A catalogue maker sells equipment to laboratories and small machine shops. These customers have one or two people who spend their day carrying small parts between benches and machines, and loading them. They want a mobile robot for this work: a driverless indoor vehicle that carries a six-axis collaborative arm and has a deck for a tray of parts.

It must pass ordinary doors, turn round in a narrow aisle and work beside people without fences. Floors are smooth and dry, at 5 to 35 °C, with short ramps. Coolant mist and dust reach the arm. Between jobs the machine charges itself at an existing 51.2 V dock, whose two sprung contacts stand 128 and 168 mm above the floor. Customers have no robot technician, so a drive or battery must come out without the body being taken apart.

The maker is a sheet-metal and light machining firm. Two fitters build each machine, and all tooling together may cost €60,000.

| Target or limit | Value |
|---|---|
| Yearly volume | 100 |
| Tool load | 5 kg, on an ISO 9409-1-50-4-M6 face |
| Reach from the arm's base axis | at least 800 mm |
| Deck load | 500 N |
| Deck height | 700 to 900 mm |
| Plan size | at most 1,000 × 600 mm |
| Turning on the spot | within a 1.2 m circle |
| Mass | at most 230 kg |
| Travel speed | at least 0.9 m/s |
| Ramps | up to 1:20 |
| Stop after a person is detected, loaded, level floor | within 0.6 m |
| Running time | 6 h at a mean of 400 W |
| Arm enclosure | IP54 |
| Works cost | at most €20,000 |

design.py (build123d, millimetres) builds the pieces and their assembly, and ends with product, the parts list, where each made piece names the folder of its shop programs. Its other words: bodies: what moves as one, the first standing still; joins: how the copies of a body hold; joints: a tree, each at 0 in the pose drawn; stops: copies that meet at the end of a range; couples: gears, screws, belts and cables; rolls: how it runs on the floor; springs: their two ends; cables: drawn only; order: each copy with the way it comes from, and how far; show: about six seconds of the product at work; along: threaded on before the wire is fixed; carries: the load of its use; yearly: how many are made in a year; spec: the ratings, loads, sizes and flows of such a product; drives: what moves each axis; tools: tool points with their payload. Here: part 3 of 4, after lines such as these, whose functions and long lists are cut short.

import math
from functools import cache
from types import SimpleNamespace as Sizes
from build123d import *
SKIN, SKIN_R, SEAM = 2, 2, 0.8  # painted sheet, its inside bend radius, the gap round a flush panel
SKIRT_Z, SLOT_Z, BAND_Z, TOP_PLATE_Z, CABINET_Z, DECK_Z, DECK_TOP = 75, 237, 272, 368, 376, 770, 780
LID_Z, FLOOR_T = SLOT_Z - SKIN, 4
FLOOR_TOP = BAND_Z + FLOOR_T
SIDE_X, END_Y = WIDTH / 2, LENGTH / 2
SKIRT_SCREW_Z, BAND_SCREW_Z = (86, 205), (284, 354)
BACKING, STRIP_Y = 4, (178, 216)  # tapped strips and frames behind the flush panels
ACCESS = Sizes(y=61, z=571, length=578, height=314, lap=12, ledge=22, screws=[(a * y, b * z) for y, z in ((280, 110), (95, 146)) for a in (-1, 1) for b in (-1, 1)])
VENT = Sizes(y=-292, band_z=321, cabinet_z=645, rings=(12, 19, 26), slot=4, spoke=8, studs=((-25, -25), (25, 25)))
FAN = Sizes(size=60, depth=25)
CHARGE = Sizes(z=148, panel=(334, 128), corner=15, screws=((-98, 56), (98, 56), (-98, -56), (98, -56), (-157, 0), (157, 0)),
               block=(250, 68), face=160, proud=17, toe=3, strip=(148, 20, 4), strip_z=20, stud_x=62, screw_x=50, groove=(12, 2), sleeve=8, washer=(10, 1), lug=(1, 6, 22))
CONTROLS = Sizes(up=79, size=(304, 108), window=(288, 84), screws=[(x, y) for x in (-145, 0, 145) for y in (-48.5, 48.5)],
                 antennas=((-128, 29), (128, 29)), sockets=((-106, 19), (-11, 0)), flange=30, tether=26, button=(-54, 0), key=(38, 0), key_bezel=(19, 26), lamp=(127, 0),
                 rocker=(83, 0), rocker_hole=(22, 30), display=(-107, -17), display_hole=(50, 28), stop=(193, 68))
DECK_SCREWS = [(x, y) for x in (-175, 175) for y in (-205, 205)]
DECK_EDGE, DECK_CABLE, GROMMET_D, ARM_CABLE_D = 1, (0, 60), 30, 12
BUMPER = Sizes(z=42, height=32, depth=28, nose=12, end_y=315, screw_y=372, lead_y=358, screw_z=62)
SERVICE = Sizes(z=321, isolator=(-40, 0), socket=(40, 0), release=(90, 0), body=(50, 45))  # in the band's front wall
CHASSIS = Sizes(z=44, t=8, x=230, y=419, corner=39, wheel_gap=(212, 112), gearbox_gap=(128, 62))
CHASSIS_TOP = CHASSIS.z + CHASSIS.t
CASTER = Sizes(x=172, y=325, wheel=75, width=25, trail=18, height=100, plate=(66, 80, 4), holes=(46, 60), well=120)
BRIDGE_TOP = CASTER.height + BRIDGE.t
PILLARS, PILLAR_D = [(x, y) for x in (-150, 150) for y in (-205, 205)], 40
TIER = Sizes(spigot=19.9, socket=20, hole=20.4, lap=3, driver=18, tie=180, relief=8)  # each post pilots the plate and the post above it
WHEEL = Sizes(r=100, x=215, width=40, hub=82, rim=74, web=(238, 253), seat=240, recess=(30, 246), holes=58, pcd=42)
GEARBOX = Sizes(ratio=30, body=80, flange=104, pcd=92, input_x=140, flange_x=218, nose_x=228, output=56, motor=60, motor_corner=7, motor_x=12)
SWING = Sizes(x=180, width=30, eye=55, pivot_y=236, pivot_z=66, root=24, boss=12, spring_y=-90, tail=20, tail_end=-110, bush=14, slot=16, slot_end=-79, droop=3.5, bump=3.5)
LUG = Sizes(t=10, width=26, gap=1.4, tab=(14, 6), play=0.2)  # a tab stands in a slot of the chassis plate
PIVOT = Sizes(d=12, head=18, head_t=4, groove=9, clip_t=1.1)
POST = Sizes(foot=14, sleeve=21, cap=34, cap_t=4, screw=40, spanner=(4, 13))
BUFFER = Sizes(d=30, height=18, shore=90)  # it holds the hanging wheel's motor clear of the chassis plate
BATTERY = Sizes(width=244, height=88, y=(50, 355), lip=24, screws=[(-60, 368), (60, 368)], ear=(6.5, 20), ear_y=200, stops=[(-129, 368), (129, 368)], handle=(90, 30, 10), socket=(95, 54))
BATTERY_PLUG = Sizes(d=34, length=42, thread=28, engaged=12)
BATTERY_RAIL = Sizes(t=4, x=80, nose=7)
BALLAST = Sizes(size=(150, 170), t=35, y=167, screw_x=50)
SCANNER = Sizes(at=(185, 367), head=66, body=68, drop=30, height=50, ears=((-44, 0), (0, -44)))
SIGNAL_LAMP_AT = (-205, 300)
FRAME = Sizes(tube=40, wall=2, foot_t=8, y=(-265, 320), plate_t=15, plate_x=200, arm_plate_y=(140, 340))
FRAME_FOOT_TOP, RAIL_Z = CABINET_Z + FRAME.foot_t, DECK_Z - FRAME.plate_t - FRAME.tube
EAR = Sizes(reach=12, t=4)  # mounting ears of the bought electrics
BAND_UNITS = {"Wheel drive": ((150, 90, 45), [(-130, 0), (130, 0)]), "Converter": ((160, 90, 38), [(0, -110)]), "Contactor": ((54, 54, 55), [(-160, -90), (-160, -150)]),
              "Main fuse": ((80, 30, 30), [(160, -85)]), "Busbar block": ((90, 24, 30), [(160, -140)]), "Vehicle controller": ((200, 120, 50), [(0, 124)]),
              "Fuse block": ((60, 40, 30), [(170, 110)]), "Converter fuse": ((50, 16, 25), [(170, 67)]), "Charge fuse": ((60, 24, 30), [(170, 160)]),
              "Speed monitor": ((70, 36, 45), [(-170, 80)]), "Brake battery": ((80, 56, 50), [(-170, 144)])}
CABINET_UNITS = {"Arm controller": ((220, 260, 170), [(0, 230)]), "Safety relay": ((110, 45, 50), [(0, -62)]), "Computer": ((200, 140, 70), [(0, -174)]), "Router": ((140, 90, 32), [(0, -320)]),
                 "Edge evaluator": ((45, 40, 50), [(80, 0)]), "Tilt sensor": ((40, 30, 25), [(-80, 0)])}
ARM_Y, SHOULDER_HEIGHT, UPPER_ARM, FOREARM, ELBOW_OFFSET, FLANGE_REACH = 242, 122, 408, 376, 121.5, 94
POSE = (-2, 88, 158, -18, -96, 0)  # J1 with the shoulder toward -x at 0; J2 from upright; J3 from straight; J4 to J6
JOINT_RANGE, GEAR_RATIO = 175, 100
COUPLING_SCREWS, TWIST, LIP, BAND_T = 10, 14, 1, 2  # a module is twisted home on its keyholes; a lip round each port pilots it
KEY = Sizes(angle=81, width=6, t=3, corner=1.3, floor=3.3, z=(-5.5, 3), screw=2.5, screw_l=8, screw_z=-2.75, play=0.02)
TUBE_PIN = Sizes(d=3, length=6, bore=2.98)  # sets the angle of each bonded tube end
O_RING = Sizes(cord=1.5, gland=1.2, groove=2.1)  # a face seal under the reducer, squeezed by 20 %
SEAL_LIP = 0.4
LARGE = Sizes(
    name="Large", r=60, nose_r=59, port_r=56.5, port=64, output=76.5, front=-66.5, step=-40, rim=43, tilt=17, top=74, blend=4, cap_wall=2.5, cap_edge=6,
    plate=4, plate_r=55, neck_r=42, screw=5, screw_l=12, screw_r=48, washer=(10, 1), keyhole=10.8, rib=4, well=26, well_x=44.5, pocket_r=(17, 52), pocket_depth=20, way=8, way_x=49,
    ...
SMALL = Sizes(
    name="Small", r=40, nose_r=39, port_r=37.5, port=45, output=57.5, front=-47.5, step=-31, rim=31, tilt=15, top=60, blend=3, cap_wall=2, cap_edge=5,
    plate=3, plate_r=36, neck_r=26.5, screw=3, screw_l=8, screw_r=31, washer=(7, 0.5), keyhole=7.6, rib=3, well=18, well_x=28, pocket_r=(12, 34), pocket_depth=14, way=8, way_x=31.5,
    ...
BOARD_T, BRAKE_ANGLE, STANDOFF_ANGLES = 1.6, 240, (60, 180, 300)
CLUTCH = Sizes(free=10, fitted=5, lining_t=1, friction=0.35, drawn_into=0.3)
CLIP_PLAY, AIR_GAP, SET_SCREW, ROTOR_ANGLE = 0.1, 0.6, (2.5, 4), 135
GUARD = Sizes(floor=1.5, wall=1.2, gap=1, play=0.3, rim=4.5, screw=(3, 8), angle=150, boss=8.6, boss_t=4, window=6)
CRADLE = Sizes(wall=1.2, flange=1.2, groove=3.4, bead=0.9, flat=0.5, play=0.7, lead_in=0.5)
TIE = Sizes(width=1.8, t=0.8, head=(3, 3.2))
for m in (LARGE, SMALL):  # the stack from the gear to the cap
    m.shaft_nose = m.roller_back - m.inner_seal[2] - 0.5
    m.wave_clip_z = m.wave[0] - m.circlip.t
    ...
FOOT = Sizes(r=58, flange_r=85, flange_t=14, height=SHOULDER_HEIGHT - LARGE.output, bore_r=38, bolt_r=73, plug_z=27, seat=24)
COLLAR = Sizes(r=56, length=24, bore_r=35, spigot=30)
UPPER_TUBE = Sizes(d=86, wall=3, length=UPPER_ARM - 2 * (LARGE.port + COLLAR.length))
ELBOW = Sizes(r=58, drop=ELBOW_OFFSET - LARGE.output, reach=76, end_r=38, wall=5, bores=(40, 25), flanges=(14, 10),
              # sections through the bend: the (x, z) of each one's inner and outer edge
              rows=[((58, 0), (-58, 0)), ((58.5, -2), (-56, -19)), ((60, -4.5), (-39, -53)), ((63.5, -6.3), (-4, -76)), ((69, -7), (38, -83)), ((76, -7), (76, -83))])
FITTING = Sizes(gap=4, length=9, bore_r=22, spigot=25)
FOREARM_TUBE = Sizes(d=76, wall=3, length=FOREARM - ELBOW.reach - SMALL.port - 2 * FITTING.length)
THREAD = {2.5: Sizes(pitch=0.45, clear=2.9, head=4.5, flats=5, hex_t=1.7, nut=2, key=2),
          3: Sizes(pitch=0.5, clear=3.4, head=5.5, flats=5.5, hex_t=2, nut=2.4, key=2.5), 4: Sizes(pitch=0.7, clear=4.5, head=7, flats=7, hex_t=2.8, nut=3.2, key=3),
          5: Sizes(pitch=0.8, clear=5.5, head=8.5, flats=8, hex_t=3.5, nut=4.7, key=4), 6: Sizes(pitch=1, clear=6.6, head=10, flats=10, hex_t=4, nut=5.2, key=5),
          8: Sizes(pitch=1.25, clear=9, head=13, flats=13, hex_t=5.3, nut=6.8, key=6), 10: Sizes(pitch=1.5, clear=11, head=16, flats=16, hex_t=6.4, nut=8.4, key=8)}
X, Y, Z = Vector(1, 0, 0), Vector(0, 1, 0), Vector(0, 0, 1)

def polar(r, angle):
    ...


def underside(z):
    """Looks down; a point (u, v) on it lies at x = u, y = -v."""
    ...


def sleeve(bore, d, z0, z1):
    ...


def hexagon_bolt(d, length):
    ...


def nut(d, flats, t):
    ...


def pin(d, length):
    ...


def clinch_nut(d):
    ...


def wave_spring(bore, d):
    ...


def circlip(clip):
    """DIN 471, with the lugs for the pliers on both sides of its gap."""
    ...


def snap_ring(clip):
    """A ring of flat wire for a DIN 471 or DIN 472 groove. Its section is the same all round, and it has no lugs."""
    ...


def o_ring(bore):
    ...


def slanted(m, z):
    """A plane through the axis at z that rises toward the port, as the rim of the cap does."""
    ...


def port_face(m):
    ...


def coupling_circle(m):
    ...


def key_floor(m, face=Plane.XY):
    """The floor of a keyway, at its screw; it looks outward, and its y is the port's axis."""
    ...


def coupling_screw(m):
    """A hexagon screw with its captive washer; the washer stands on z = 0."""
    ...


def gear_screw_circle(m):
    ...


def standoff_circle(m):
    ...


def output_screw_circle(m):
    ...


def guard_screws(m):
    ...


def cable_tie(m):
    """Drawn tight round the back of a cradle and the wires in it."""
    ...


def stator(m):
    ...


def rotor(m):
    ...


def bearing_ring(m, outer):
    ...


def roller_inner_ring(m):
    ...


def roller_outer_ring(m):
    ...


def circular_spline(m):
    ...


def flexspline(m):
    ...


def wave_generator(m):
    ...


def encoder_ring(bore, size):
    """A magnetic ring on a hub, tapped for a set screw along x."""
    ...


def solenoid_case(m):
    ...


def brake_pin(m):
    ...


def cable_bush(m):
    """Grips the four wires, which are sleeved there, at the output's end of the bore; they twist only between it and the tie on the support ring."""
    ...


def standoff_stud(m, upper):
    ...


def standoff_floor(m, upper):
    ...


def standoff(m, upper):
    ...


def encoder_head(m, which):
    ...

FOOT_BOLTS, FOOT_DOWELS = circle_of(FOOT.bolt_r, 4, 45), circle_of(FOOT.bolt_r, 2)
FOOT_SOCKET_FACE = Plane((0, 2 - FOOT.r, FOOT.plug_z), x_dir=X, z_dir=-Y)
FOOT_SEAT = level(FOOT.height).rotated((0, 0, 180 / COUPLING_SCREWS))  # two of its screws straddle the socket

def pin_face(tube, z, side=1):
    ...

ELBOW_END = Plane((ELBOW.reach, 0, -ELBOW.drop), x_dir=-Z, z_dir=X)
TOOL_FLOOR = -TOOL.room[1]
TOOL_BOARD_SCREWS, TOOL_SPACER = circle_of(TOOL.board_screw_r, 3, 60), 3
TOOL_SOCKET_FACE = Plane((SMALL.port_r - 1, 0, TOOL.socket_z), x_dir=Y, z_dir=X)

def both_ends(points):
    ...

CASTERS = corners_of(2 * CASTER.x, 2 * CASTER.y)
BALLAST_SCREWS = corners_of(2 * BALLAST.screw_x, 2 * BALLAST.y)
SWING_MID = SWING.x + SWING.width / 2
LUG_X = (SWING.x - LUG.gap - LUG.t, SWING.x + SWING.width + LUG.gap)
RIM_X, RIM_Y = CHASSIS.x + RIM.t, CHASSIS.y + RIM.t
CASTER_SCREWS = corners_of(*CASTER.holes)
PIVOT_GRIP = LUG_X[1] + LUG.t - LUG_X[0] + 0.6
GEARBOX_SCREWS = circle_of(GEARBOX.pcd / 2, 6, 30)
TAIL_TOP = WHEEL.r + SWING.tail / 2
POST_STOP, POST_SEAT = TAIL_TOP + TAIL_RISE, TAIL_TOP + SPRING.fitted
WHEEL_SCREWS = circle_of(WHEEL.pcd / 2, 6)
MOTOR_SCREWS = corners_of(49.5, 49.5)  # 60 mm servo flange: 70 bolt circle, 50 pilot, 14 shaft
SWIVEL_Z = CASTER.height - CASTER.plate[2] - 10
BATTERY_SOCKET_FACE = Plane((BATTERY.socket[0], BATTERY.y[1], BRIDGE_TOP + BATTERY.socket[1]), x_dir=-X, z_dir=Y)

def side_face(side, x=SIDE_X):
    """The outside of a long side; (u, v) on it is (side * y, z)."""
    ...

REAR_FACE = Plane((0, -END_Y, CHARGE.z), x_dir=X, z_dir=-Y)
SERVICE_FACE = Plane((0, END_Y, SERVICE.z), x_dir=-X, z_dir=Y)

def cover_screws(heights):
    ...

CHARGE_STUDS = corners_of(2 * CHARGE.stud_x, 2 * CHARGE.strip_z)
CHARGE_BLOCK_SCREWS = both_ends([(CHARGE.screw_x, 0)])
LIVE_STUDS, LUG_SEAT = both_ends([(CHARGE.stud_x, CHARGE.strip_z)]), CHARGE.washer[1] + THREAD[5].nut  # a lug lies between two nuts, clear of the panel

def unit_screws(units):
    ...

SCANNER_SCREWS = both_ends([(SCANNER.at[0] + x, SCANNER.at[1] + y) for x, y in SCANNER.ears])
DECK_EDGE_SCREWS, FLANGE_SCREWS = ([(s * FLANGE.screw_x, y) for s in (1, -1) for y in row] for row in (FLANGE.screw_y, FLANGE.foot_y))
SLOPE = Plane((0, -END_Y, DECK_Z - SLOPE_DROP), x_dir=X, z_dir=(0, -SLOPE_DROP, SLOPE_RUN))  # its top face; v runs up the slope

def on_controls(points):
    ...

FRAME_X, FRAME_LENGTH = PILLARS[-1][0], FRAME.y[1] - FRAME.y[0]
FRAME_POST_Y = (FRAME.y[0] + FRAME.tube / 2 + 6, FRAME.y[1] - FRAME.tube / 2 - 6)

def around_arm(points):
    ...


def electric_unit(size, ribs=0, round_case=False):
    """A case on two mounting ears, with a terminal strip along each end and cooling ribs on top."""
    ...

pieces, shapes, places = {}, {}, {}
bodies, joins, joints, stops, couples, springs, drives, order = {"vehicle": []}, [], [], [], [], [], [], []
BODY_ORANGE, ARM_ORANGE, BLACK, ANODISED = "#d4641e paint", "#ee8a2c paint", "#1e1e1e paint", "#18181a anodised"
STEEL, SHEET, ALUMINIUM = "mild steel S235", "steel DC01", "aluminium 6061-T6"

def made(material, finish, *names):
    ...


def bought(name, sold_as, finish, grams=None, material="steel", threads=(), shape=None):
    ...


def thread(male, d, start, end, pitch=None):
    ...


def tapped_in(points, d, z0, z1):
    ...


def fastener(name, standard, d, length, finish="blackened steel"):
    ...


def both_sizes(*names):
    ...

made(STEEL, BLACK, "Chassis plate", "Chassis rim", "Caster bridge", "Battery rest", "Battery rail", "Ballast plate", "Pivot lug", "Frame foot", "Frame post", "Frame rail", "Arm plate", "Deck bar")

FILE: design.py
made(SHEET, BODY_ORANGE, "Skirt end", "Skirt lid", "Skirt strip", "Wheel cover", "Hatch frame", "Battery hatch", "Charging panel", "Band front", "Band rear", "Band floor", "Band strip", "Band cover",
     "Cabinet right side", "Cabinet left side", "Cabinet front", "Cabinet rear", "Slope", "Control plate", "Access frame", "Access panel")
made(STEEL, BODY_ORANGE, "Cable post")
made(ALUMINIUM, ANODISED, "Top plate", "Deck", "Slot post", "Foot", "Collar", "Tool flange", *both_sizes("output flange"))
made(ALUMINIUM, "aluminium", "Pillar", "Band post", "Swing arm", "Wheel hub", *both_sizes("rear flange", "cable tube"))
made(ALUMINIUM, ARM_ORANGE, "Upper arm tube", "Forearm tube", "Forearm fitting")
made("aluminium A356", ARM_ORANGE, "Elbow", *both_sizes("housing"))
made("steel C45", "blackened steel", "Pivot pin", "Spring post", "Coupling key", *both_sizes("brake star"))
made("stainless steel 304", "steel", *both_sizes("thrust plate"))
made("alloy steel 42CrMo4", "steel", *both_sizes("rotor shaft"))
made("spring steel", "blackened steel", "Suspension spring")
made("rubber", "#b9b48c plastic", "Wheel tread")
made("rubber NBR", "black rubber", "Forearm band", *both_sizes("band"))
made("foam", "black rubber", *both_sizes("cap gasket"))
made("acetal (POM)", "#1a1a1a plastic", "Charging block")
made("acetal (POM)", "white plastic", *both_sizes("support ring"))
made("PA12", "white plastic", *both_sizes("star guard"))
made("copper", "nickel", "Charging strip")
made("ABS", "#202020 plastic", *both_sizes("cap"))
made("FR4", "#1c6b3a plastic", "Tool board", *both_sizes("drive board"))

# Every screw that has no lock nut goes in with medium-strength thread locker; those of the ABS caps, which it would crack, have a dry nylon patch instead
for name, standard, d, length in (("Pillar screw", "ISO4762", 10, 30), ("Tie screw", "ISO4762", 10, TIER.tie), ("Foot screw", "ISO4762", 8, 40), ("Gearbox screw", "ISO4762", 6, 20),
                                  ("Wheel screw", "ISO4762", 6, 16), ("Caster screw", "ISO4762", 6, 10), ("Battery screw", "ISO4762", 6, 10), ("Motor screw", "ISO4762", 5, 16), ("Flange screw", "ISO7380", 5, 10),
                                  ("Unit screw", "ISO4762", 4, 8), ("Controller screw", "ISO4762", 4, 12), ("Access screw", "ISO7380", 4, 6), ("Deck edge screw", "ISO10642", 4, 16), ("Tool board screw", "ISO4762", 3, 10),
                                  ("Key screw", "ISO4762", KEY.screw, KEY.screw_l), ("Guard screw", "ISO4762", *GUARD.screw), ("Ring screw", "ISO4026", *SET_SCREW)):
    fastener(name, standard, d, length)
for name, standard, d, length in (("Cover screw", "ISO7380", 4, 6), ("Control screw", "ISO7380", 3, 6), ("Deck screw", "ISO10642", 6, 20), ("Block screw", "ISO7380", 5, 25)):
    fastener(name, standard, d, length, "zinc steel")
# A brass sleeve takes the clamp of each strip screw, so that no contact pressure passes through the acetal
fastener("Strip screw", "ISO10642", 5, 35, "brass")
bought("Strip sleeve", f"brass spacer 5.3 x {CHARGE.sleeve} x {CHARGE.proud}", "brass", 4, "brass", shape=lambda: sleeve(5.3, CHARGE.sleeve, 0, CHARGE.proud))
bought("Strip washer", "ISO7089 M5", "brass", shape=lambda: sleeve(5.3, CHARGE.washer[0], 0, CHARGE.washer[1]))
bought("Stud nut", "ISO4032 M5", "brass", shape=lambda: nut(5, THREAD[5].flats, THREAD[5].nut))
bought("Ring lug", "insulated ring cable lug M5 for 6 mm2", "tin", 2.5, "copper")
bought("Charging nut", "ISO7040 M5", "zinc steel")
bought("Post screw", f"ISO4017 M8x{POST.screw}", "blackened steel", shape=lambda: hexagon_bolt(8, POST.screw))  # threaded to the head
bought("Fan nut", "ISO4032 M4", "zinc steel", shape=lambda: nut(4, THREAD[4].flats, THREAD[4].nut))
bought("Fan stud", "STUD M4x30", BODY_ORANGE, shape=lambda: pin(4, 30))
bought("Foot dowel", "ISO2338 6x20", "steel", shape=lambda: pin(6, 20))
bought("Tube pin", f"ISO2338 {TUBE_PIN.d}x{TUBE_PIN.length}", ARM_ORANGE, shape=lambda: pin(TUBE_PIN.d, TUBE_PIN.length))
bought("Clinch nut", "CLINCH M4", "zinc steel", shape=lambda: clinch_nut(4))
bought("Control nut", "CLINCH M3", "zinc steel", shape=lambda: clinch_nut(3))
bought("Pivot clip", f"DIN6799 {PIVOT.groove}", "blackened steel")
bought("Pivot bush", "flanged bronze plain bearing 12 x 14 x 12", "bronze", 5, "phosphor bronze")
bought("Rubber stop", f"rubber buffer ring {POST.foot} x {BUFFER.d} x {BUFFER.height}, {BUFFER.shore} Shore A", "black rubber", 12, "rubber")
bought("Grommet", "split rubber cable grommet 30 mm with a flared mouth, for a 12 mm cable and a 10 mm plate", "black rubber", 9, "rubber")
bought("Harness sleeve", "flanged rubber cable sleeve 56 mm, 41 long", "black rubber", 22, "rubber")
bought("Harness grommet", "rubber cable grommet 56 mm for an 8 mm plate", "black rubber", 7, "rubber")
bought("Tool spacer", "nylon spacer 3.2 x 6 x 3", "white plastic", 0.1, "PA6")
WHEEL_GEARBOX, WHEEL_SERVO = "planetary wheel gearbox, size 80, 30:1, with output bearing", "servo motor 48 V 400 W 1.27 N m 3000 rpm with sine-cosine safety encoder and power-off brake 24 V 7 W"
bought("Gearbox case", WHEEL_GEARBOX, "blackened steel", 1500, threads=tapped_in(MOTOR_SCREWS, 5, GEARBOX.input_x, GEARBOX.input_x + 12))
bought("Gearbox carrier", WHEEL_GEARBOX, "steel", 1100, threads=tapped_in(WHEEL_SCREWS, 6, WHEEL.seat, WHEEL.seat - 13))
bought("Gearbox sun", WHEEL_GEARBOX, "steel", 120)
bought("Wheel motor", WHEEL_SERVO, BLACK, 1400, "aluminium")
bought("Wheel motor rotor", WHEEL_SERVO, "steel", 380)
for name, finish, grams, material in (("Caster plate", "zinc steel", 170, "steel"), ("Caster fork", "zinc steel", 290, "steel"), ("Caster wheel", "dark grey plastic", 180, "PA6")):
    bought(name, "swivel castor 75 mm, 150 kg, polyurethane wheel", finish, grams, material)
bought("Bumper edge", f"pressure-sensitive safety edge {BUMPER.height} x {BUMPER.depth}, 8k2, 24 V", "black rubber", 520, "rubber",
       [thread(False, 5, (s * RIM_X, BUMPER.screw_y, BUMPER.screw_z), (s * (RIM_X + 10), BUMPER.screw_y, BUMPER.screw_z)) for s in (-1, 1)])
bought("Battery", "lithium iron phosphate battery 25.6 V 50 Ah with 80 A fuse, protection board for two in series, thermistor, isolated CAN charge gauge and touch-proof socket", "#27405e paint", 11000, "steel",
       [thread(True, BATTERY_PLUG.thread, *(BATTERY_SOCKET_FACE.from_local_coords((0, 0, z)) for z in (0, BATTERY_PLUG.engaged + 2)), 1.5)])
bought("Battery plug", "keyed touch-proof angled cable plug with coupling nut, two poles 60 V 80 A and CAN", "black plastic", 70, "PA6", [thread(False, BATTERY_PLUG.thread, (0, 0, 2), (0, 0, BATTERY_PLUG.engaged + 2), 1.5)])
bought("Isolator", "two-pole battery isolator switch 60 V 100 A with bridged inputs and removable key", "#c0281e plastic", 140, "PA6", [thread(True, 22, (0, 0, -SKIN), (0, 0, 9), 1)])
bought("Scanner", "safety laser scanner 270 degrees 24 V 4 W", "#141414 plastic", 260, "PC")
bought("Fan", "fan 60 x 25, 24 V 2 W", "black plastic", 60, "PBT-GF30")
for name, sold_as, finish, grams, ribs in (
        ("Wheel drive", "servo drive 48 V 15 A, 40 A peak, with safe torque off and safe brake output 24 V", "#30343a paint", 600, 9), ("Converter", "DC-DC converter 48 V to 24 V 240 W with on/off input", "aluminium", 650, 16),
        ("Contactor", "DC contactor 48 V 100 A with precharge, coil 24 V", "black plastic", 400, 0), ("Main fuse", "fuse holder with fuse 80 V 63 A", "#8c1c16 plastic", 110, 0),
        ("Busbar block", "two-pole distribution block 125 A with branch fuses 80 V, two of 20 A and one of 30 A", "grey plastic", 180, 0), ("Fuse block", "two-pole distribution block 24 V with six branch fuses, 1 to 4 A", "grey plastic", 70, 0),
        ("Converter fuse", "fuse holder with fuse 80 V 10 A", "#8c1c16 plastic", 45, 0), ("Charge fuse", "fuse holder with a common 100 A stud and two fuses 80 V, 20 A and 25 A", "#8c1c16 plastic", 90, 0),
        ("Brake battery", "buffer battery module 24 V 1.2 Ah, lithium iron phosphate, with charger, protection board, thermistor and 2 A output fuse", "#27405e paint", 420, 0),
        ("Safety relay", "configurable safety controller 24 V 5 W, eight two-channel inputs, six safe outputs with off-delay, bus for a speed monitor", "#e2c018 plastic", 260, 0),
        ("Speed monitor", "safe speed, ramp and standstill monitor 24 V 3 W for two sine-cosine encoders, with loop-through outputs", "#e2c018 plastic", 160, 0),
        ("Tilt sensor", "two-axis safety inclination sensor 24 V 1 W, 0.05 degrees, with zeroing input and two switching outputs", "#e2c018 plastic", 70, 0),
        ("Edge evaluator", "safety relay for two 8k2 edges 24 V 2 W", "#e2c018 plastic", 120, 0),
        ("Vehicle controller", "navigation controller 24 V 15 W with CAN, Ethernet and 24 V inputs and outputs", "#30343a paint", 1100, 20),
        ("Arm controller", "arm controller 48 V 1500 W peak with CAN, safe stop inputs, brake chopper and electronic output fuse, 15 A and 30 A for 2 s", "#8d9094 paint", 6000, 14), ("Computer", "fanless industrial computer 24 V 35 W", "#30343a paint", 1900, 20),
        ("Router", "industrial Wi-Fi router 24 V 6 W", "#2a4a78 paint", 420, 0)):
    size = {**BAND_UNITS, **CABINET_UNITS}[name][0]
    bought(name, sold_as, finish, grams, "aluminium", shape=lambda size=size, ribs=ribs, name=name: electric_unit(size, ribs, name == "Contactor"))
for name, sold_as, finish, grams, d in (("Stop button", "emergency stop mushroom button 22 mm, two break contacts 24 V", "#d02820 plastic", 60, 22), ("Lamp", "panel indicator lamp 22 mm 24 V, blue LED", "#7f8cff plastic", 18, 22),
                                        ("Signal lamp", "panel signal lamp 22 mm 24 V, red LED", "#ff2a2a plastic", 25, 22), ("Data socket", "capped panel socket 22 mm, USB", "black plastic", 25, 22),
                                        ("Network socket", "capped panel socket 22 mm with square flange, Ethernet", "black plastic", 30, 22),
                                        ("Release button", "hold-to-run push button switch 16 mm 24 V 3 A, three changeover contacts", "chrome", 15, 16), ("Charge socket", "capped touch-proof keyed charging socket 22 mm, 60 V 20 A", "black plastic", 30, 22),
                                        ("Start button", "push button switch 16 mm 24 V", "chrome", 15, 16), ("Key switch", "key switch 16 mm 24 V", "chrome", 25, 16), ("Antenna", "Wi-Fi rod antenna with bulkhead socket", "black plastic", 25, 6)):
    bought(name, sold_as, finish, grams, "PC", [thread(True, d, (0, 0, 0), (0, 0, -11), 1)])
PANEL_NUTS = {22: ("Large panel nut", 26), 16: ("Small panel nut", 19), 6: ("Antenna nut", 8)}
for d, (name, flats) in PANEL_NUTS.items():
    bought(name, f"panel lock nut M{d} x 1", "brass", {22: 5, 16: 2.8, 6: 0.7}[d], "brass", [thread(False, d, (0, 0, 0), (0, 0, 3), 1)], lambda d=d, flats=flats: nut(d, flats, 3))
bought("Rocker switch", "snap-in rocker switch 22 x 30, 24 V 16 A", "black plastic", 15, "PA6")
bought("Battery display", "snap-in battery gauge display 24 V with CAN", "#8fa6c4 plastic", 25, "ABS")
bought("Arm socket", "circular panel socket M16, power and CAN, 60 V 30 A", "nickel", 35, "brass", [thread(True, 16, (0, 0, 0), (0, 0, -20), 1), thread(True, 18, (0, 0, 4), (0, 0, 16), 1)])
bought("Arm plug", "circular keyed cable plug with coupling nut, power and CAN, 60 V 30 A", "nickel", 90, "brass", [thread(False, 18, (0, 0, 6), (0, 0, 16), 1)])

bought("Tool socket", "M8 tool socket, 8 poles, 24 V", "nickel", 6, "brass", [thread(True, 8, (0, 0, 0), (0, 0, -10), 1)])


def module_pieces(m):
    large, (bore, d, width), (nose, nose_seal, nose_width) = m is LARGE, m.bearing_size, m.inner_seal
    motor = f"frameless servo motor {2 * m.stator_r[1]:g} mm 48 V {m.motor} with thermistor, stack {m.stack[1] - m.stack[0]:g} long"
    gear = f"strain wave reducer size {m.gear}, {GEAR_RATIO}:1, with sealed crossed roller bearing {2 * m.roller_r} mm"
    brake = f"pin brake solenoid {m.solenoid[0]} mm 48 V 2 W with spring-return pin"

    def set_screw_thread(bore, size):
        return [thread(False, SET_SCREW[0], (bore / 2, 0, size[1] / 2), (size[0] / 2, 0, size[1] / 2))]

    for name, sold_as, finish, grams, material, shape, threads in (
            ("stator", motor, "copper", (565, 115), "steel", lambda: stator(m), ()), ("rotor", motor, "steel", (150, 38), "steel", lambda: rotor(m), ()),
            ("circular spline", gear, "steel", (620, 190), "steel", lambda: circular_spline(m), ()), ("roller outer ring", gear, "steel", (440, 140), "steel", lambda: roller_outer_ring(m), ()),
            ("roller inner ring", gear, "steel", (420, 110), "steel", lambda: roller_inner_ring(m), tapped_in(output_screw_circle(m), m.out_screw, m.gear_face, m.roller_back - 1)),
            ("output seal", gear, "black rubber", (4, 2), "rubber NBR", lambda: sleeve(2 * (m.roller_r - SEAL_LIP), m.output_seal[0], 0, m.output_seal[1]), ()),
            ("flexspline", gear, "steel", (60, 20), "steel", lambda: flexspline(m), ()), ("wave generator", gear, "steel", (170, 45), "steel", lambda: wave_generator(m), ()),
            ("bearing inner ring", f"BEARING {m.bearing}", "steel", None, None, lambda: bearing_ring(m, False), ()), ("bearing outer ring", f"BEARING {m.bearing}", "steel", None, None, lambda: bearing_ring(m, True), ()),
            ("clutch spring", f"crest-to-crest wave spring {m.shaft_end} x {m.clutch.d}, free length {CLUTCH.free}, {m.clutch.newtons} N at {CLUTCH.fitted}", "steel", (3, 1), "spring steel",
             lambda: wave_spring(m.shaft_end + 0.3, m.clutch.d), ()),
            ("friction washer", f"dry friction lining {m.clutch.lining[0]} x {m.clutch.lining[1]} x {CLUTCH.lining_t}, friction {CLUTCH.friction}", "#5a4632 plastic", (1.3, 0.4), "phenolic laminate",
             lambda: sleeve(*m.clutch.lining, 0, CLUTCH.lining_t), ()),
            ("circlip", f"circlip DIN 471 for a {m.shaft_end} mm shaft", "blackened steel", (1.5, 0.5), "spring steel", lambda: circlip(m.circlip), ()),
            ("bearing clip", f"constant-section snap ring without lugs, {m.bearing_clip.free:g} outside, for a {bore} mm shaft with a DIN 471 groove", "blackened steel", (1.6, 0.5), "spring steel", lambda: snap_ring(m.bearing_clip), ()),
            ("bore clip", f"constant-section snap ring without lugs, {m.bore_clip.free:g} inside, for a {d} mm bore with a DIN 472 groove", "blackened steel", (4, 1.4), "spring steel", lambda: snap_ring(m.bore_clip), ()),
            ("inner seal", f"rotary shaft seal {nose} x {nose_seal} x {nose_width} NBR", "black rubber", (1.5, 1), "rubber NBR", lambda: sleeve(nose, nose_seal, 0, nose_width), ()),
            ("coupling screw", f"hexagon screw with captive washer ISO 10644 M{m.screw}x{m.screw_l}, 8.8", "blackened steel", (3.4, 0.9), "steel", lambda: coupling_screw(m),
             [thread(True, m.screw, (0, 0, 0), (0, 0, m.washer[1] - m.screw_l))]),
            ("cable bush", f"flanged rubber strain-relief bush for a {m.tube[0] - 2 * m.tube[1]:g} mm bore and a {m.bundle:g} mm bundle", "black rubber", (0.7, 0.1), "rubber", lambda: cable_bush(m), ()),
            ("cable tie", f"cable tie {TIE.width} x 71", "black plastic", (0.1, 0.1), "PA6", lambda: cable_tie(m), ()),
            ("shaft seal", f"rotary shaft seal {bore} x {m.seal[0]} x {m.seal[1]} NBR", "black rubber", (6, 2), "rubber NBR", lambda: sleeve(bore, m.seal[0], 0, m.seal[1]), ()),
            ("O-ring", f"ORING {m.o_ring}x{O_RING.cord}", "black rubber", None, None, lambda: o_ring(m.o_ring), ()),
            ("solenoid", brake, "zinc steel", (18, 8), "steel", lambda: solenoid_case(m), [thread(True, m.solenoid_stud, (0, 0, 0), (0, 0, -m.rear_t))]), ("brake pin", brake, "steel", (2.5, 1.3), "steel", lambda: brake_pin(m), ()),
            ("motor encoder ring", f"magnetic encoder ring {m.motor_ring[0]} mm on a hub, absolute", "dark grey plastic", (25, 9), "aluminium", lambda: encoder_ring(m.shaft_end, m.motor_ring), set_screw_thread(m.shaft_end, m.motor_ring)),
            ("output encoder ring", f"magnetic encoder ring {m.output_ring[0]} mm on a hub, absolute", "dark grey plastic", (6, 2.5), "aluminium", lambda: encoder_ring(m.tube_seat, m.output_ring), set_screw_thread(m.tube_seat, m.output_ring)),
            ("motor encoder head", "absolute encoder read head 3.3 V", "black plastic", (1, 1), "PBT-GF30", lambda: encoder_head(m, 0), ()),
            ("output encoder head", "absolute encoder read head 3.3 V", "black plastic", (0.15, 0.1), "PBT-GF30", lambda: encoder_head(m, 1), ())):
        bought(f"{m.name} {name}", sold_as, finish, grams and grams[not large], material, threads, shape)
    for name in ("clutch spring", "circlip", "bearing clip", "bore clip"):
        pieces[f"{m.name} {name}"]["flexible"] = True
    for upper, name in enumerate(("board standoff", "cap standoff")):
        length = m.standoffs[upper]
        bought(f"{m.name} {name}", f"hexagon standoff M{m.standoff} x {length}, male and female", "nickel", round(length * m.standoff**2 / 50, 1), "brass",
               [thread(True, m.standoff, (0, 0, 0), (0, 0, -standoff_stud(m, upper))), thread(False, m.standoff, (0, 0, length), (0, 0, standoff_floor(m, upper)))], lambda upper=upper: standoff(m, upper))
    fastener(f"{m.name} gear screw", "ISO4762", m.gear_screw, m.gear_screw_l)
    fastener(f"{m.name} output screw", "ISO4762", m.out_screw, m.out_screw_l)
    fastener(f"{m.name} cap screw", "ISO10642", m.standoff, 4 * m.standoff)


module_pieces(LARGE)
module_pieces(SMALL)
fastener("Bumper screw", "ISO4762", 5, 10)


# ---------------------------------------------------------------- where each copy lies, and the order in which they go in


def numbers(v):
    return [round(c, 4) + 0.0 for c in v]


def put(piece, *where, body="vehicle"):
    """Places copies of a piece on a body, and gives their names."""
    names = []
    for at in where or [Location()]:
        places.setdefault(piece, []).append(at.location if isinstance(at, Plane) else at)
        names.append(f"{piece}-{len(places[piece])}")
    bodies.setdefault(body, []).extend(names)
    return names


def spots(frame, points, z=0, flip=False):
    frame = frame.location if isinstance(frame, Plane) else frame
    return [frame * Pos(x, y, z) * Rot(180 * flip, 0, 0) for x, y in points]


def step(names, way=None, travel=60, **more):
    return {"put": names, **({"from": numbers(way), "travel": travel} if way is not None else {}), **more}


def group(name, *steps):
    order.append({"group": name, "steps": list(steps)})
    return ["@" + name]


def join(how, first, others):
    joins.extend([name, first[0], how] for name in others)


def axis_of(frame):
    return Plane(frame).z_dir


def joint(name, kind, on, moves, frame, **more):
    joints.append({"name": name, "type": kind, "on": on, "moves": moves, "at": numbers(frame.position), "axis": numbers(axis_of(frame)), **more})


HERE, TURNED_ROUND = Location(), Rot(0, 0, 180)
ENDS = (HERE, TURNED_ROUND)
SIDES = {1: "right", -1: "left"}
rolling, wheel_steps = [], []


def lay_out_chassis():
    plate = put("Chassis plate", Pos(0, 0, CHASSIS.z))
    lugs = put("Pivot lug", *[Plane((min(s * x, s * (x + LUG.t)), SWING.pivot_y, SWING.pivot_z), x_dir=Y, z_dir=X) for s in SIDES for x in LUG_X])
    bridges = put("Caster bridge", *[end * Pos(0, CASTER.y, 0) for end in ENDS])
    rims = put("Chassis rim", *[end * Pos(0, 0, CHASSIS.z) for end in ENDS])
    rests = put("Battery rest", *ENDS)
    rails = put("Battery rail", *[end * Plane((s * BATTERY_RAIL.x - BATTERY_RAIL.t / 2, 0, 0), x_dir=Y, z_dir=X).location for end in ENDS for s in SIDES])
    join("weld", plate, lugs + bridges + rests + rails + rims)
    for k in (0, 1):
        join("weld", rests[k:], rails[2 * k : 2 * k + 2])
    order.extend([step(plate), step(lugs, Z, 80), step(bridges, Z, 160), step(rails, Z, 80), step(rests[:1], Z, 160), step(rests[1:], Z, 160), step(rims[:1], Y, 320), step(rims[1:], -Y, 320)])
    for end, rim, way in zip(ENDS, rims, (Y, -Y)):
        edge = put("Bumper edge", end)
        join("glue", [rim], edge)
        order.append(step(edge, way, 150))
        for s in SIDES:
            at = end * Plane((s * CHASSIS.x, BUMPER.screw_y, BUMPER.screw_z), z_dir=-s * X).location
            order.append(step(put("Bumper screw", at), axis_of(at), 20))
    for k, (x, y) in enumerate(CASTERS, 1):
        swivel, fork, wheel = Pos(x, y, 0), f"caster {k} fork", f"caster {k} wheel"
        axle = swivel * Pos(0, -CASTER.trail, CASTER.wheel / 2) * Rot(0, 90, 0)
        parts = put("Caster plate", swivel) + put("Caster fork", swivel, body=fork) + put("Caster wheel", axle, body=wheel)
        joint(f"caster {k} swivel", "hinge", "vehicle", fork, swivel * Pos(0, 0, SWIVEL_Z))
        joint(wheel, "hinge", fork, wheel, axle)
        rolling.append([wheel, parts[2]])
        order.extend([step(parts, -Z, 70), step(put("Caster screw", *spots(swivel, CASTER_SCREWS, CASTER.height - CASTER.plate[2], True)), -Z, 110)])


def lay_out_drive(s):
    """A sprung swing arm with its gearbox, motor and wheel."""
    side = SIDES[s]
    swing, wheel, motor = f"{side} swing arm", f"{side} wheel", f"{side} motor"
    axle, out = Plane((0, 0, WHEEL.r), x_dir=Y, z_dir=s * X).location, s * X
    arm = put("Swing arm", Plane((s * SWING_MID - SWING.width / 2, 0, WHEEL.r), x_dir=Y, z_dir=X), body=swing)
    pivot = Plane((0, SWING.pivot_y, SWING.pivot_z), x_dir=-Z, z_dir=out).location
    bushes = put("Pivot bush", pivot * Pos(0, 0, SWING.x + SWING.width), pivot * Pos(0, 0, SWING.x) * Rot(180, 0, 0), body=swing)
    case, carrier, sun = put("Gearbox case", axle, body=swing), put("Gearbox carrier", axle, body=wheel), put("Gearbox sun", axle, body=motor)
    servo = put("Wheel motor", axle * Rot(0, 0, 90 - 90 * s), body=swing) + put("Wheel motor rotor", axle, body=motor)
    hub, tread = put("Wheel hub", axle, body=wheel), put("Wheel tread", axle, body=wheel)
    join("press", arm, bushes)
    join("overmould", hub, tread)
    tyre = group(f"{side} tyre", step(hub), step(tread, in_place="poured"))
    unit = group(f"{side} swing arm", step(arm), step(bushes[:1], out, 20), step(bushes[1:], -out, 20))
    gearmotor = group(f"{side} gearmotor", step(case + carrier + sun), step(servo, -out, 50), step(put("Motor screw", *spots(axle, MOTOR_SCREWS, GEARBOX.input_x - 8, True), body=swing), -out, 140))
    # Gearmotor and wheel go in through the side of the finished vehicle, as they do at a repair.
    wheel_steps.extend([step(gearmotor, out, 240), step(put("Gearbox screw", *spots(axle, GEARBOX_SCREWS, GEARBOX.flange_x), body=swing), out, 40), step(tyre, out, 50),
                        step(put("Wheel screw", *spots(axle, WHEEL_SCREWS, WHEEL.recess[1]), body=wheel), out, 30)])
    post = Pos(s * SWING_MID, SWING.spring_y, 0)
    buffer, sleeve_, spring = put("Rubber stop", post), put("Spring post", post), put("Suspension spring", post * Pos(0, 0, TAIL_TOP))
    join("glue", ["Chassis plate-1"], buffer)
    head = pivot * Pos(0, 0, LUG_X[0])
    order.extend([step(buffer, Z), step(unit, Z, 220), step(put("Pivot pin", head), -out, 62), step(put("Pivot clip", head * Pos(0, 0, PIVOT_GRIP)), Z, 40),
                  step(spring, Z, 110), step(sleeve_, Z, 160), step(put("Post screw", *spots(post, [(0, 0)], CHASSIS.z, True)), -Z)])
    across = Pos(s * SWING_MID, SWING.pivot_y, SWING.pivot_z) * Rot(0, 90, 0)
    joint(swing, "hinge", "vehicle", swing, across, range=[-SWING.bump, SWING.droop])  # the wheel drops where the floor falls away
    stops.extend([{"joint": swing, "at": SWING.droop, "between": arm + buffer}, {"joint": swing, "at": -SWING.bump, "between": arm + sleeve_}])
    springs.append({"copy": spring[0], "from": [swing, numbers((post * Pos(0, 0, TAIL_TOP)).position)], "to": ["vehicle", numbers((post * Pos(0, 0, POST_SEAT)).position)]})
    joint(wheel, "hinge", swing, wheel, Pos(s * WHEEL.x, 0, WHEEL.r) * Rot(0, 90, 0))
    joint(motor, "hinge", swing, motor, Pos(s * GEARBOX.input_x, 0, WHEEL.r) * Rot(0, 90, 0))
    couples.append({"follows": motor, "drive": wheel, "ratio": GEARBOX.ratio, "between": sun + carrier, "unit": True})
    drives.append({"joint": wheel, "by": servo, "rated": 35, "peak": 70, "speed": 600, "brake": True})
    rolling.append([wheel, tread[0]])


def cover_strips(piece, heights, walls):
    """Tapped strips, spot-welded behind the edges of the front and the rear wall."""
    steps = []
    for wall, end in zip(walls, (1, -1)):
        for s in SIDES:
            face = Plane((s * (SIDE_X - SKIN - BACKING * (s > 0)), 0, sum(heights) / 2), x_dir=end * Y, z_dir=X)
            strip = put(piece, face)
            join("weld", [wall], strip)
            steps.append(step(strip, -s * X, 30))
    return steps


def fan_on(wall, z):
    inward = Plane((SIDE_X, VENT.y, z), x_dir=-Y, z_dir=-X)
    at = [(-u, v) for u, v in VENT.studs]
    studs = put("Fan stud", *spots(inward, at))
    join("press", wall, studs)
    return [step(studs, X, 45), step(put("Fan", inward.offset(SKIN)), -X, 45), step(put("Fan nut", *spots(inward, at, SKIN + FAN.depth)), -X, 20)]


def panel_mounted(piece, d, face, at, t):
    return [step(put(piece, *spots(face, at)), face.z_dir, 55), step(put(PANEL_NUTS[d][0], *spots(face, at, -t, True)), -face.z_dir, 50)]


def units_on(units, z, screws):
    cases = [step(put(name, *spots(HERE, at, z)), Z, 200) for name, (size, at) in units.items()]
    return cases + [step(put(screws, *spots(HERE, unit_screws(units), z + EAR.t)), Z, 200)]


def lay_out_skirt_and_band():
    order.extend([step(put("Pillar", *spots(HERE, PILLARS, CHASSIS_TOP)), Z, 200), step(put("Ballast plate", *spots(HERE, both_ends([(0, BALLAST.y)]), CHASSIS_TOP)), Z, 200),
                  step(put("Pillar screw", *spots(HERE, PILLARS + BALLAST_SCREWS, CHASSIS.z, True)), -Z),
                  *[step(put("Battery", end), way, 420) for end, way in zip(ENDS, (Y, -Y))],
                  step(put("Battery screw", *spots(HERE, both_ends(BATTERY.screws), BRIDGE_TOP + EAR.t), *spots(HERE, both_ends(BATTERY.stops), BRIDGE_TOP)), Z, 120),
                  *[step(put("Battery plug", end * BATTERY_SOCKET_FACE.location), way, 40) for end, way in zip(ENDS, (Y, -Y))]])
    lid, walls, post = put("Skirt lid", Pos(0, 0, LID_Z)), put("Skirt end", TURNED_ROUND, HERE), put("Cable post")
    front_face = Plane(TURNED_ROUND * REAR_FACE.location)
    backings = put("Hatch frame", *[face.offset(-SKIN - BACKING) for face in (front_face, REAR_FACE)])
    join("weld", lid, walls + post)
    for k in (0, 1):
        join("weld", walls[k:], backings[k : k + 1])
    skirt = group("skirt", step(walls), *cover_strips("Skirt strip", SKIRT_SCREW_Z, walls), step(backings[:1], -Y, 30), step(backings[1:], Y, 30), step(lid, Z, 20), step(post, Z, 20))
    front = REAR_FACE.offset(CHARGE.proud)
    plain = [at for at in CHARGE_STUDS if at not in LIVE_STUDS]
    lugs = [REAR_FACE.location * Pos(x, y, -LUG_SEAT) * Rot(180, 0, 180 * (x < 0)) for x, y in LIVE_STUDS]
    charger = group("charging contacts", step(put("Charging panel", REAR_FACE.offset(-SKIN))), step(put("Charging block", REAR_FACE), -Y, 20), step(put("Block screw", *spots(front, CHARGE_BLOCK_SCREWS, -CHARGE.groove[1])), -Y, 40),
                    step(put("Strip sleeve", *spots(REAR_FACE, CHARGE_STUDS)), -Y, 20),
                    step(put("Charging strip", *spots(front, both_ends([(0, CHARGE.strip_z)]))), -Y, 20), step(put("Strip screw", *spots(front, CHARGE_STUDS, CHARGE.strip[2])), -Y, 40),
                    step(put("Strip washer", *spots(REAR_FACE, CHARGE_STUDS, 0, True)), Y, 20), step(put("Stud nut", *spots(REAR_FACE, LIVE_STUDS, -CHARGE.washer[1], True)), Y, 20), step(put("Ring lug", *lugs), Y, 20),
                    step(put("Charging nut", *spots(REAR_FACE, CHARGE_BLOCK_SCREWS, -SKIN, True), *spots(REAR_FACE, plain, -CHARGE.washer[1], True), *spots(REAR_FACE, LIVE_STUDS, -LUG_SEAT - CHARGE.lug[0], True)), Y, 20))
    order.extend([step(skirt, Z, 200), step(charger, -Y, 70), step(put("Cover screw", *spots(REAR_FACE, CHARGE.screws)), -Y), step(put("Battery hatch", front_face.offset(-SKIN)), Y),
                  step(put("Cover screw", *spots(front_face, CHARGE.screws)), Y), step(put("Slot post", *spots(HERE, PILLARS, SLOT_Z)), Z)])

    floor, walls = put("Band floor", Pos(0, 0, BAND_Z)), put("Band front") + put("Band rear")
    join("weld", floor, walls)
    scanners = put("Scanner", *[end * Pos(*SCANNER.at, FLOOR_TOP) for end in ENDS])
    band = group("band", step(walls), *cover_strips("Band strip", BAND_SCREW_Z, walls), step(floor, -Z, 20), *fan_on(walls[1:], VENT.band_z), step(scanners, Z, 140),
                 step(put("Unit screw", *spots(HERE, SCANNER_SCREWS, FLOOR_TOP + EAR.t)), Z, 110), *panel_mounted("Signal lamp", 22, underside(BAND_Z), [(SIGNAL_LAMP_AT[0], -SIGNAL_LAMP_AT[1])], FLOOR_T),
                 step(put("Isolator", *spots(SERVICE_FACE, [SERVICE.isolator])), -Y, 40), step(put(PANEL_NUTS[22][0], *spots(SERVICE_FACE, [SERVICE.isolator])), Y, 40),
                 *panel_mounted("Charge socket", 22, SERVICE_FACE, [SERVICE.socket], SKIN), *panel_mounted("Release button", 16, SERVICE_FACE, [SERVICE.release], SKIN), *units_on(BAND_UNITS, FLOOR_TOP, "Unit screw"))
    order.extend([step(band, Z, 80), step(put("Harness sleeve", Pos(0, 0, LID_Z)), Z, 140), step(put("Band post", *spots(HERE, PILLARS, FLOOR_TOP)), Z, 110),
                  step(put("Top plate", Pos(0, 0, TOP_PLATE_Z)), Z), step(put("Harness grommet", Pos(0, 0, TOP_PLATE_Z)), Z, 30)])


def lay_out_cabinet():
    rails, plates = put("Frame rail", *[Plane((s * FRAME_X, FRAME.y[0], RAIL_Z + FRAME.tube / 2), x_dir=X, z_dir=Y) for s in SIDES]), put("Arm plate", Pos(0, 0, DECK_Z - FRAME.plate_t)) + put("Deck bar", Pos(0, 0, DECK_Z - FRAME.plate_t))
    feet, posts = put("Frame foot", *[Pos(s * FRAME_X, 0, CABINET_Z) for s in SIDES]), put("Frame post", *[Pos(s * FRAME_X, y, FRAME_FOOT_TOP) for s in SIDES for y in FRAME_POST_Y])
    for k in (0, 1):
        join("weld", feet[k:], posts[2 * k : 2 * k + 2])
        join("weld", rails[k:], posts[2 * k : 2 * k + 2] + plates)
    frame = group("cabinet frame", step(plates), step(rails, -Z), step(posts, -Z), step(feet, -Z))
    order.extend([*units_on(CABINET_UNITS, CABINET_Z, "Controller screw"), step(frame, Z, 220), step(put("Tie screw", *spots(HERE, PILLARS, FRAME_FOOT_TOP)), Z, 580)])

    sides = put("Cabinet right side") + put("Cabinet left side")
    ends = put("Cabinet front", Plane.XZ.offset(-END_Y)) + put("Cabinet rear", Plane.XZ.offset(END_Y - SKIN))
    slope, backings = put("Slope", SLOPE.offset(-SKIN)), put("Access frame", *[Plane((s * (SIDE_X - SKIN - BACKING), ACCESS.y, ACCESS.z), x_dir=s * Y, z_dir=s * X) for s in SIDES])
    nuts = put("Clinch nut", *spots(HERE, DECK_EDGE_SCREWS, DECK_Z - SKIN, True))
    for k in (0, 1):
        join("weld", sides[k:], ends + slope + backings[k : k + 1])
        join("press", sides[k:], nuts[3 * k : 3 * k + 3])
    join("weld", slope, ends[1:])
    control_nuts = put("Control nut", *spots(SLOPE, on_controls(CONTROLS.screws), -SKIN, True))
    join("press", slope, control_nuts)
    slope_group = group("slope", step(slope), step(control_nuts, -SLOPE.z_dir, 10))
    face = SLOPE.offset(SKIN).shift_origin(SLOPE.from_local_coords((0, CONTROLS.up, SKIN)))
    plate, snapped = put("Control plate", face.offset(-SKIN)), put("Rocker switch", *spots(face, [CONTROLS.rocker])) + put("Battery display", *spots(face, [CONTROLS.display]))
    join("snap", plate, snapped)
    mounted = (("Network socket", 22, CONTROLS.sockets[:1]), ("Data socket", 22, CONTROLS.sockets[1:]), ("Lamp", 22, [CONTROLS.lamp]), ("Start button", 16, [CONTROLS.button]), ("Key switch", 16, [CONTROLS.key]), ("Antenna", 6, CONTROLS.antennas))
    controls = group("controls", step(plate), *[s for piece, d, at in mounted for s in panel_mounted(piece, d, face, at, SKIN)], step(snapped, face.z_dir, 40))
    cabinet = group("cabinet", step(sides), step(nuts, -Z, 10), step(backings[:1], -X, 40), step(backings[1:], X, 40), step(ends[:1], Y, 20), step(ends[1:], -Y, 20), step(slope_group, SLOPE.z_dir, 70),
                    *fan_on(sides[:1], VENT.cabinet_z), *panel_mounted("Stop button", 22, SLOPE, [CONTROLS.stop], SKIN))
    deck, dowels, grommet = put("Deck", Pos(0, 0, DECK_Z)), put("Foot dowel", *spots(HERE, around_arm(FOOT_DOWELS), DECK_Z)), put("Grommet", Pos(*DECK_CABLE, DECK_Z))
    join("press", deck, dowels)
    order.extend([step(cabinet, Z, 420), step(put("Flange screw", *spots(HERE, FLANGE_SCREWS, CABINET_Z + SKIN)), Z, 420), step(controls, face.z_dir, 70), step(put("Control screw", *spots(face, CONTROLS.screws)), face.z_dir, 20),
                  step(deck, Z, 200), step(put("Deck screw", *spots(HERE, DECK_SCREWS, DECK_TOP)), Z), step(put("Deck edge screw", *spots(HERE, DECK_EDGE_SCREWS, DECK_TOP)), Z), step(dowels, Z), step(grommet, Z, 30)])


def lay_out_covers():
    for s in SIDES:
        face, access = side_face(s), side_face(s).shift_origin((s * SIDE_X, ACCESS.y, ACCESS.z))
        order.extend([step(put("Wheel cover", face) + put("Band cover", face.offset(-SKIN)) + put("Access panel", access.offset(-SKIN)), s * X),
                      step(put("Cover screw", *spots(face, cover_screws(SKIRT_SCREW_Z) + cover_screws(BAND_SCREW_Z))) + put("Access screw", *spots(access, ACCESS.screws)), s * X, 40)])


# The frame of each joint module, and of each coupling, whose z looks out of the port
LINKS = ("vehicle", "shoulder", "upper arm", "forearm", "wrist 1", "wrist 2", "tool")
FOOT_AT = Pos(0, ARM_Y, DECK_TOP)
J1 = FOOT_AT * Pos(0, 0, SHOULDER_HEIGHT) * Rot(0, 0, 180 + POSE[0])
J2 = J1 * Pos(LARGE.port + LARGE.output, 0, 0) * Rot(0, 90, 0) * Rot(0, 0, 180 - POSE[1])
J3 = J2 * Pos(UPPER_ARM, 0, 0) * Rot(0, 0, 180)
ELBOW_AT = J3 * Pos(0, 0, -LARGE.output) * Rot(0, 0, POSE[2] - 180)
J4 = ELBOW_AT * Pos(FOREARM, 0, -ELBOW.drop) * Rot(0, 180, 0)
J5 = J4 * Pos(0, 0, -SMALL.port - SMALL.output) * Rot(0, 0, POSE[3] - 90) * Rot(0, -90, 0)
J6 = J5 * Pos(0, 0, -SMALL.port - SMALL.output) * Rot(0, 0, POSE[4]) * Rot(0, -90, 0)
TOOL_AT = J6 * Pos(0, 0, -SMALL.output) * Rot(0, 0, POSE[5])


def port_of(frame, m):
    return frame * port_face(m).location


# Each module: its size, its frame, the link of its housing, the link of its output, and the coupling on which the output sits
MODULES = [Sizes(m=m, frame=frame, link=LINKS[a], driven=LINKS[b], seat=seat) for m, frame, a, b, seat in (
    (LARGE, J1, 1, 0, FOOT_AT * FOOT_SEAT.location), (LARGE, J2, 2, 1, port_of(J1, LARGE)), (LARGE, J3, 2, 3, ELBOW_AT),
    (SMALL, J4, 3, 4, port_of(J5, SMALL)), (SMALL, J5, 4, 5, port_of(J6, SMALL)), (SMALL, J6, 5, 6, TOOL_AT))]


def coupling_screws(m, port, link):
    return step(put(f"{m.name} coupling screw", *spots(port, coupling_circle(m), m.plate), body=link), axis_of(port), 20)

def lay_out_module(n, module):
    """Builds one joint module aside, from the housing out to both of its ends."""
    m, frame, name = module.m, module.frame, f"J{n}"
    up, output, motor, brake, slip = axis_of(frame), module.seat * Pos(0, 0, m.output), f"{name} rotor", f"{name} brake pin", f"{name} brake star"

    def fixed(piece, *where):
        return put(f"{m.name} {piece}", *(where or [frame]), body=module.link)

    def driven(piece, *where):
        return put(f"{m.name} {piece}", *(where or [output]), body=module.driven)

    def spinning(piece, *where):
        return put(f"{m.name} {piece}", *(where or [frame]), body=motor)

    def at(z):
        return frame * Pos(0, 0, z)

    def turning(z=0):  # the shaft stands with its flats toward a gap between the standoffs
        return at(z) * Rot(0, 0, ROTOR_ANGLE)

    def ring_screw(z, size, seat, body):
        place = turning(z + size[1] / 2) * Pos(seat + SET_SCREW[1], 0, 0) * Rot(0, 90, 0)
        return step(put("Ring screw", place, body=body), axis_of(place), size[0] / 2)

    case, winding, shaft, magnets = fixed("housing"), fixed("stator"), spinning("rotor shaft", turning()), spinning("rotor")
    inner, outer = (ring(f"bearing {which} ring", at(m.front_bearing), at(m.shoulder)) for ring, which in ((spinning, "inner"), (fixed, "outer")))
    rear, bore_clip, bearing_clip = fixed("rear flange"), fixed("bore clip", at(m.bearing_top)), spinning("bearing clip", at(m.bearing_top))
    brake_at = frame * Pos(*polar(m.brake_r, BRAKE_ANGLE), m.rear_top)
    solenoid, plunger = fixed("solenoid", brake_at), put(f"{m.name} brake pin", brake_at, body=brake)
    wave, cup, roller = spinning("wave generator", turning()), driven("flexspline"), driven("roller inner ring")
    gear = fixed("circular spline") + fixed("roller outer ring") + fixed("output seal", at(m.gear_face + 3)) + roller + cup
    seal, inner_seal = fixed("shaft seal", at(m.gear_seat)), driven("inner seal", at(m.roller_back - m.inner_seal[2]))
    flange, tube = driven("output flange", module.seat), driven("cable tube")
    bush, guard = driven("cable bush", module.seat), fixed("star guard")
    guard_fixing = put("Guard screw", *spots(frame, guard_screws(m), m.rear_top + GUARD.boss_t), body=module.link)
    ties = fixed("cable tie", *spots(frame, [(0, 0), (m.way_x, 0)], m.board_top + CRADLE.flange + CRADLE.groove / 2))
    star, linings = put(f"{m.name} brake star", at(m.star_z), body=slip), spinning("friction washer", *map(at, m.linings))
    plates, clutch, clips = spinning("thrust plate", *map(turning, m.thrust_plates)), spinning("clutch spring", at(m.clutch_z)), spinning("circlip", turning(m.wave_clip_z), turning(m.circlip_z))
    motor_ring, output_ring = spinning("motor encoder ring", turning(m.ring_z)), driven("output encoder ring", turning(m.output_ring_z))
    board, steady = fixed("drive board", at(m.board_z)), fixed("support ring", at(m.board_z))
    heads = fixed("motor encoder head", at(m.board_z)) + fixed("output encoder head", at(m.board_z))
    gasket = fixed("cap gasket", frame * slanted(m, m.rim).location)
    join("glue", case, winding + gasket)
    join("press", case, seal)
    join("press", roller, inner_seal)
    join("press", flange, tube + bush)
    join("tie", steady, ties[:1])
    join("tie", guard, ties[1:])
    join("glue", shaft, magnets)
    join("press", shaft, inner)
    join("snap", shaft, clips + bearing_clip)
    join("snap", rear, bore_clip)
    join("solder", board, heads)
    carrier = group(f"{name} brake carrier", step(rear), step(inner[1:] + outer[1:], up, 20), step(bore_clip, up, 20), step(solenoid + plunger, up, 20))
    spindle = group(f"{name} spindle", step(shaft), step(magnets, -up if m.bearing_boss else up, 70), step(inner[:1] + outer[:1], -up, 50), step(carrier, up, 40), step(bearing_clip, up, 40))
    electronics = group(f"{name} electronics", step(board), step(heads[:1], -up, 10), step(heads[1:], -up, 10))
    output_group = group(f"{name} output", step(flange), step(tube, up, 20), step(bush, -up, 15))
    clutch_stack = [step(part, up, 40) for part in (plates[:1], clutch, plates[1:2], linings[:1], star, linings[1:], plates[2:], clips[1:])]
    module.group = group(
        f"{name} module", step(case), step(winding, up, 90), step(spindle, up, 130), step(fixed("board standoff", *spots(frame, standoff_circle(m), m.rear_top)), up),
        step(seal, -up), step(wave, -up), step(clips[:1], -up), step(fixed("O-ring", at(m.gear_seat - O_RING.gland / 2)), -up), step(gear, -up),
        step(fixed("gear screw", *spots(frame, gear_screw_circle(m), m.gear_screw_z, True)), -up), step(inner_seal, -up, 30), step(output_group, -up, 140),
        step(driven("output screw", *spots(module.seat, output_screw_circle(m), m.out_screw + 1, True)), -up, 30), step(guard, up), step(guard_fixing, up), *clutch_stack,
        step(motor_ring, up, 40), ring_screw(m.ring_z, m.motor_ring, m.shaft_end / 2 - m.flat, motor), step(output_ring, up, 40), ring_screw(m.output_ring_z, m.output_ring, m.tube_seat / 2 - 0.01, module.driven),
        step(steady, up, 10), step(electronics, up, 30), step(fixed("cap standoff", *spots(frame, standoff_circle(m), m.board_top)), up, 30), step(gasket, up), coupling_screws(m, port_of(frame, m), module.link))
    aside = -2 * m.r * Plane(frame).x_dir  # the fifth cap looks at the upper arm, and slides in from the low side of its rim
    lid = step(fixed("cap"), path=[numbers(20 * up), numbers(aside)]) if n == 5 else step(fixed("cap"), up)
    module.closing = [step(ties, in_place="tied"), lid, step(fixed("cap screw", *spots(frame, standoff_circle(m), m.top)), up, 15)]
    module.flange, housing_moves = flange, n < 3
    reading = -POSE[n - 1] if n == 2 else POSE[n - 1]
    # The range is the joint's own; the controller keeps the arm off the deck and off itself.
    joint(name, "hinge", LINKS[n - 1], LINKS[n], at(m.gear_face), range=[-JOINT_RANGE - reading, JOINT_RANGE - reading])
    joint(motor, "hinge", module.link, motor, frame)
    joint(slip, "hinge", motor, slip, at(m.star_z), holds_by=linings[:1] + star)
    joint(brake, "slide", module.link, brake, brake_at, range=[0, m.stroke], holds_by=plunger + solenoid)
    stops.extend({"joint": brake, "at": end, "between": plunger + solenoid} for end in (0, m.stroke))
    couples.append({"follows": motor, "drive": name, "ratio": GEAR_RATIO if housing_moves else -GEAR_RATIO, "between": wave + cup, "unit": True})
    drives.append({"joint": name, "by": winding + magnets, "rated": m.rated, "peak": m.peak, "speed": m.speed, "brake": True})


def couple(names, m, port, link, plate, plate_moves, band=None):
    """The screw heads pass through the keyholes and the new part is twisted home. The key goes in, the screws are tightened from the side
    with an open-ended torque wrench, and a band is stretched over the gap."""
    way = axis_of(port)
    turn = {"at": numbers(port.position), "axis": numbers(way), "angle": -TWIST if plate_moves else TWIST}
    ring = put(band or f"{m.name} band", port * Pos(0, 0, LIP), body=link)
    join("press", plate, ring)  # it is stretched on and grips by its own tension
    floor = port * key_floor(m).location
    key, key_screw = put("Coupling key", port * Rot(0, 0, KEY.angle) * Pos(m.plate_r - KEY.floor, 0, 0), body=link), put("Key screw", floor * Pos(0, 0, KEY.t), body=link)
    order.extend([step(names, way if plate_moves else -way, 30, turn=turn), step(key, axis_of(floor), 10), step(key_screw, axis_of(floor), 12), step(ring, in_place="opened")])


def bonded_tube(name, size, end, end_size, ports, link):
    ends, tube = put(end, *ports, body=link), put(name, ports[0] * Pos(0, 0, end_size.length), body=link)
    seats = [port * pin_face(size, end_size.length + end_size.spigot / 2).location for port in ports]
    pins = put("Tube pin", *[seat * Pos(0, 0, -TUBE_PIN.length) for seat in seats], body=link)
    join("glue", tube, ends)
    join("press", tube, pins)
    return group(f"{link} link", step(tube), step(ends[:1], -axis_of(ports[0])), step(ends[1:], -axis_of(ports[1])), *[step([dowel], axis_of(seat), 10) for dowel, seat in zip(pins, seats)]), ends


def lay_out_arm():
    for n, module in enumerate(MODULES, 1):
        lay_out_module(n, module)
    seats, elbow_end = [module.seat for module in MODULES], ELBOW_AT * ELBOW_END.location
    upper_ports, fore_ports = (port_of(J2, LARGE), port_of(J3, LARGE)), (elbow_end, port_of(J4, SMALL))
    upper, collars = bonded_tube("Upper arm tube", UPPER_TUBE, "Collar", COLLAR, upper_ports, "upper arm")
    fore, fittings = bonded_tube("Forearm tube", FOREARM_TUBE, "Forearm fitting", FITTING, fore_ports, "forearm")
    elbow = group("elbow", step(put("Elbow", ELBOW_AT, body="forearm")), coupling_screws(LARGE, ELBOW_AT, "forearm"), coupling_screws(SMALL, elbow_end, "forearm"))
    up, socket_at_ = axis_of(TOOL_AT), TOOL_AT * TOOL_SOCKET_FACE.location
    tool = group("tool end", step(put("Tool flange", TOOL_AT, body="tool")), step(put("Tool spacer", *spots(TOOL_AT, TOOL_BOARD_SCREWS, TOOL_FLOOR), body="tool"), up, 30),
                 step(put("Tool board", TOOL_AT * Pos(0, 0, TOOL_FLOOR + TOOL_SPACER), body="tool"), up, 30), step(put("Tool socket", socket_at_, body="tool"), axis_of(socket_at_), 20),
                 step(put("Tool board screw", *spots(TOOL_AT, TOOL_BOARD_SCREWS, TOOL_FLOOR + TOOL_SPACER + BOARD_T), body="tool"), up, 30), coupling_screws(SMALL, TOOL_AT, "tool"))
    socket, plug = (put(piece, FOOT_AT * FOOT_SOCKET_FACE.location) for piece in ("Arm socket", "Arm plug"))
    order.extend([step(put("Foot", FOOT_AT), Z), step(put("Foot screw", *spots(FOOT_AT, FOOT_BOLTS, FOOT.flange_t)), Z), step(socket, -Y, 40), step(plug, -Y, 30), coupling_screws(LARGE, seats[0], "vehicle")])
    # Each run of the chain is a twisted set of four wires that lies in its module's bore, with keyed plugs on the CAN pair. Its free end goes through
    # the next port as the coupling is made. The power pair is clamped in screw terminals, all with plus on the left, where the board is marked.
    # The ties are drawn tight and the cap goes on only when the next board is wired.
    couple(MODULES[0].group, LARGE, seats[0], "vehicle", MODULES[0].flange, True)
    couple(MODULES[1].group, LARGE, seats[1], "shoulder", MODULES[1].flange, True)
    order.extend(MODULES[0].closing)
    couple(upper, LARGE, upper_ports[0], "upper arm", collars[:1], True)
    couple(MODULES[2].group, LARGE, upper_ports[1], "upper arm", collars[1:], False)
    order.extend(MODULES[1].closing)
    couple(elbow, LARGE, seats[2], "forearm", MODULES[2].flange, False)
    couple(fore, SMALL, fore_ports[0], "forearm", fittings[:1], True, "Forearm band")
    couple(MODULES[3].group, SMALL, fore_ports[1], "forearm", fittings[1:], False, "Forearm band")
    order.extend(MODULES[2].closing)
    for n, names in ((3, MODULES[4].group), (4, MODULES[5].group), (5, tool)):
        couple(names, SMALL, seats[n], MODULES[n].driven, MODULES[n].flange, False)
        order.extend(MODULES[n].closing)


lay_out_chassis()
for s in SIDES:
    lay_out_drive(s)
lay_out_skirt_and_band()
lay_out_cabinet()
lay_out_arm()
order.extend(wheel_steps)
lay_out_covers()

# ---------------------------------------------------------------- wiring

cables, BEND = [], 3.2


def cable(d, colour, *corners, bend=BEND):
    """Runs through corners, each a point on the vehicle or (body, point), with bends of three diameters' radius, tighter between close corners"""
    corners = [(c[0], Vector(c[1])) if isinstance(c[0], str) else ("vehicle", Vector(c)) for c in (tuple(c) for c in corners)]
    runs = [b[1] - a[1] for a, b in zip(corners, corners[1:])]
    backs = [0, *[max(bend * d * math.tan(math.radians(a.get_angle(b)) / 2), d) for a, b in zip(runs, runs[1:])], 0]
    shares = [min(1, 0.99 * run.length / (first + last + 0.01)) for run, first, last in zip(runs, backs, backs[1:])]
    through = [(*corners[0], runs[0])]
    for k, ((body, p), a, b) in enumerate(zip(corners[1:], runs, runs[1:]), 1):
        back = backs[k] * min(shares[k - 1], shares[k])
        through += [(body, p - a.normalized() * back, a), (body, p + b.normalized() * back, b)]
    through.append((*corners[-1], runs[-1]))
    cables.append({"d": d, "finish": f"{colour} rubber", "through": [[body, numbers(p), numbers(way.normalized())] for body, p, way in through]})


def on(body, frame, *points):
    return [(body, (frame * Pos(*p)).position) for p in points]
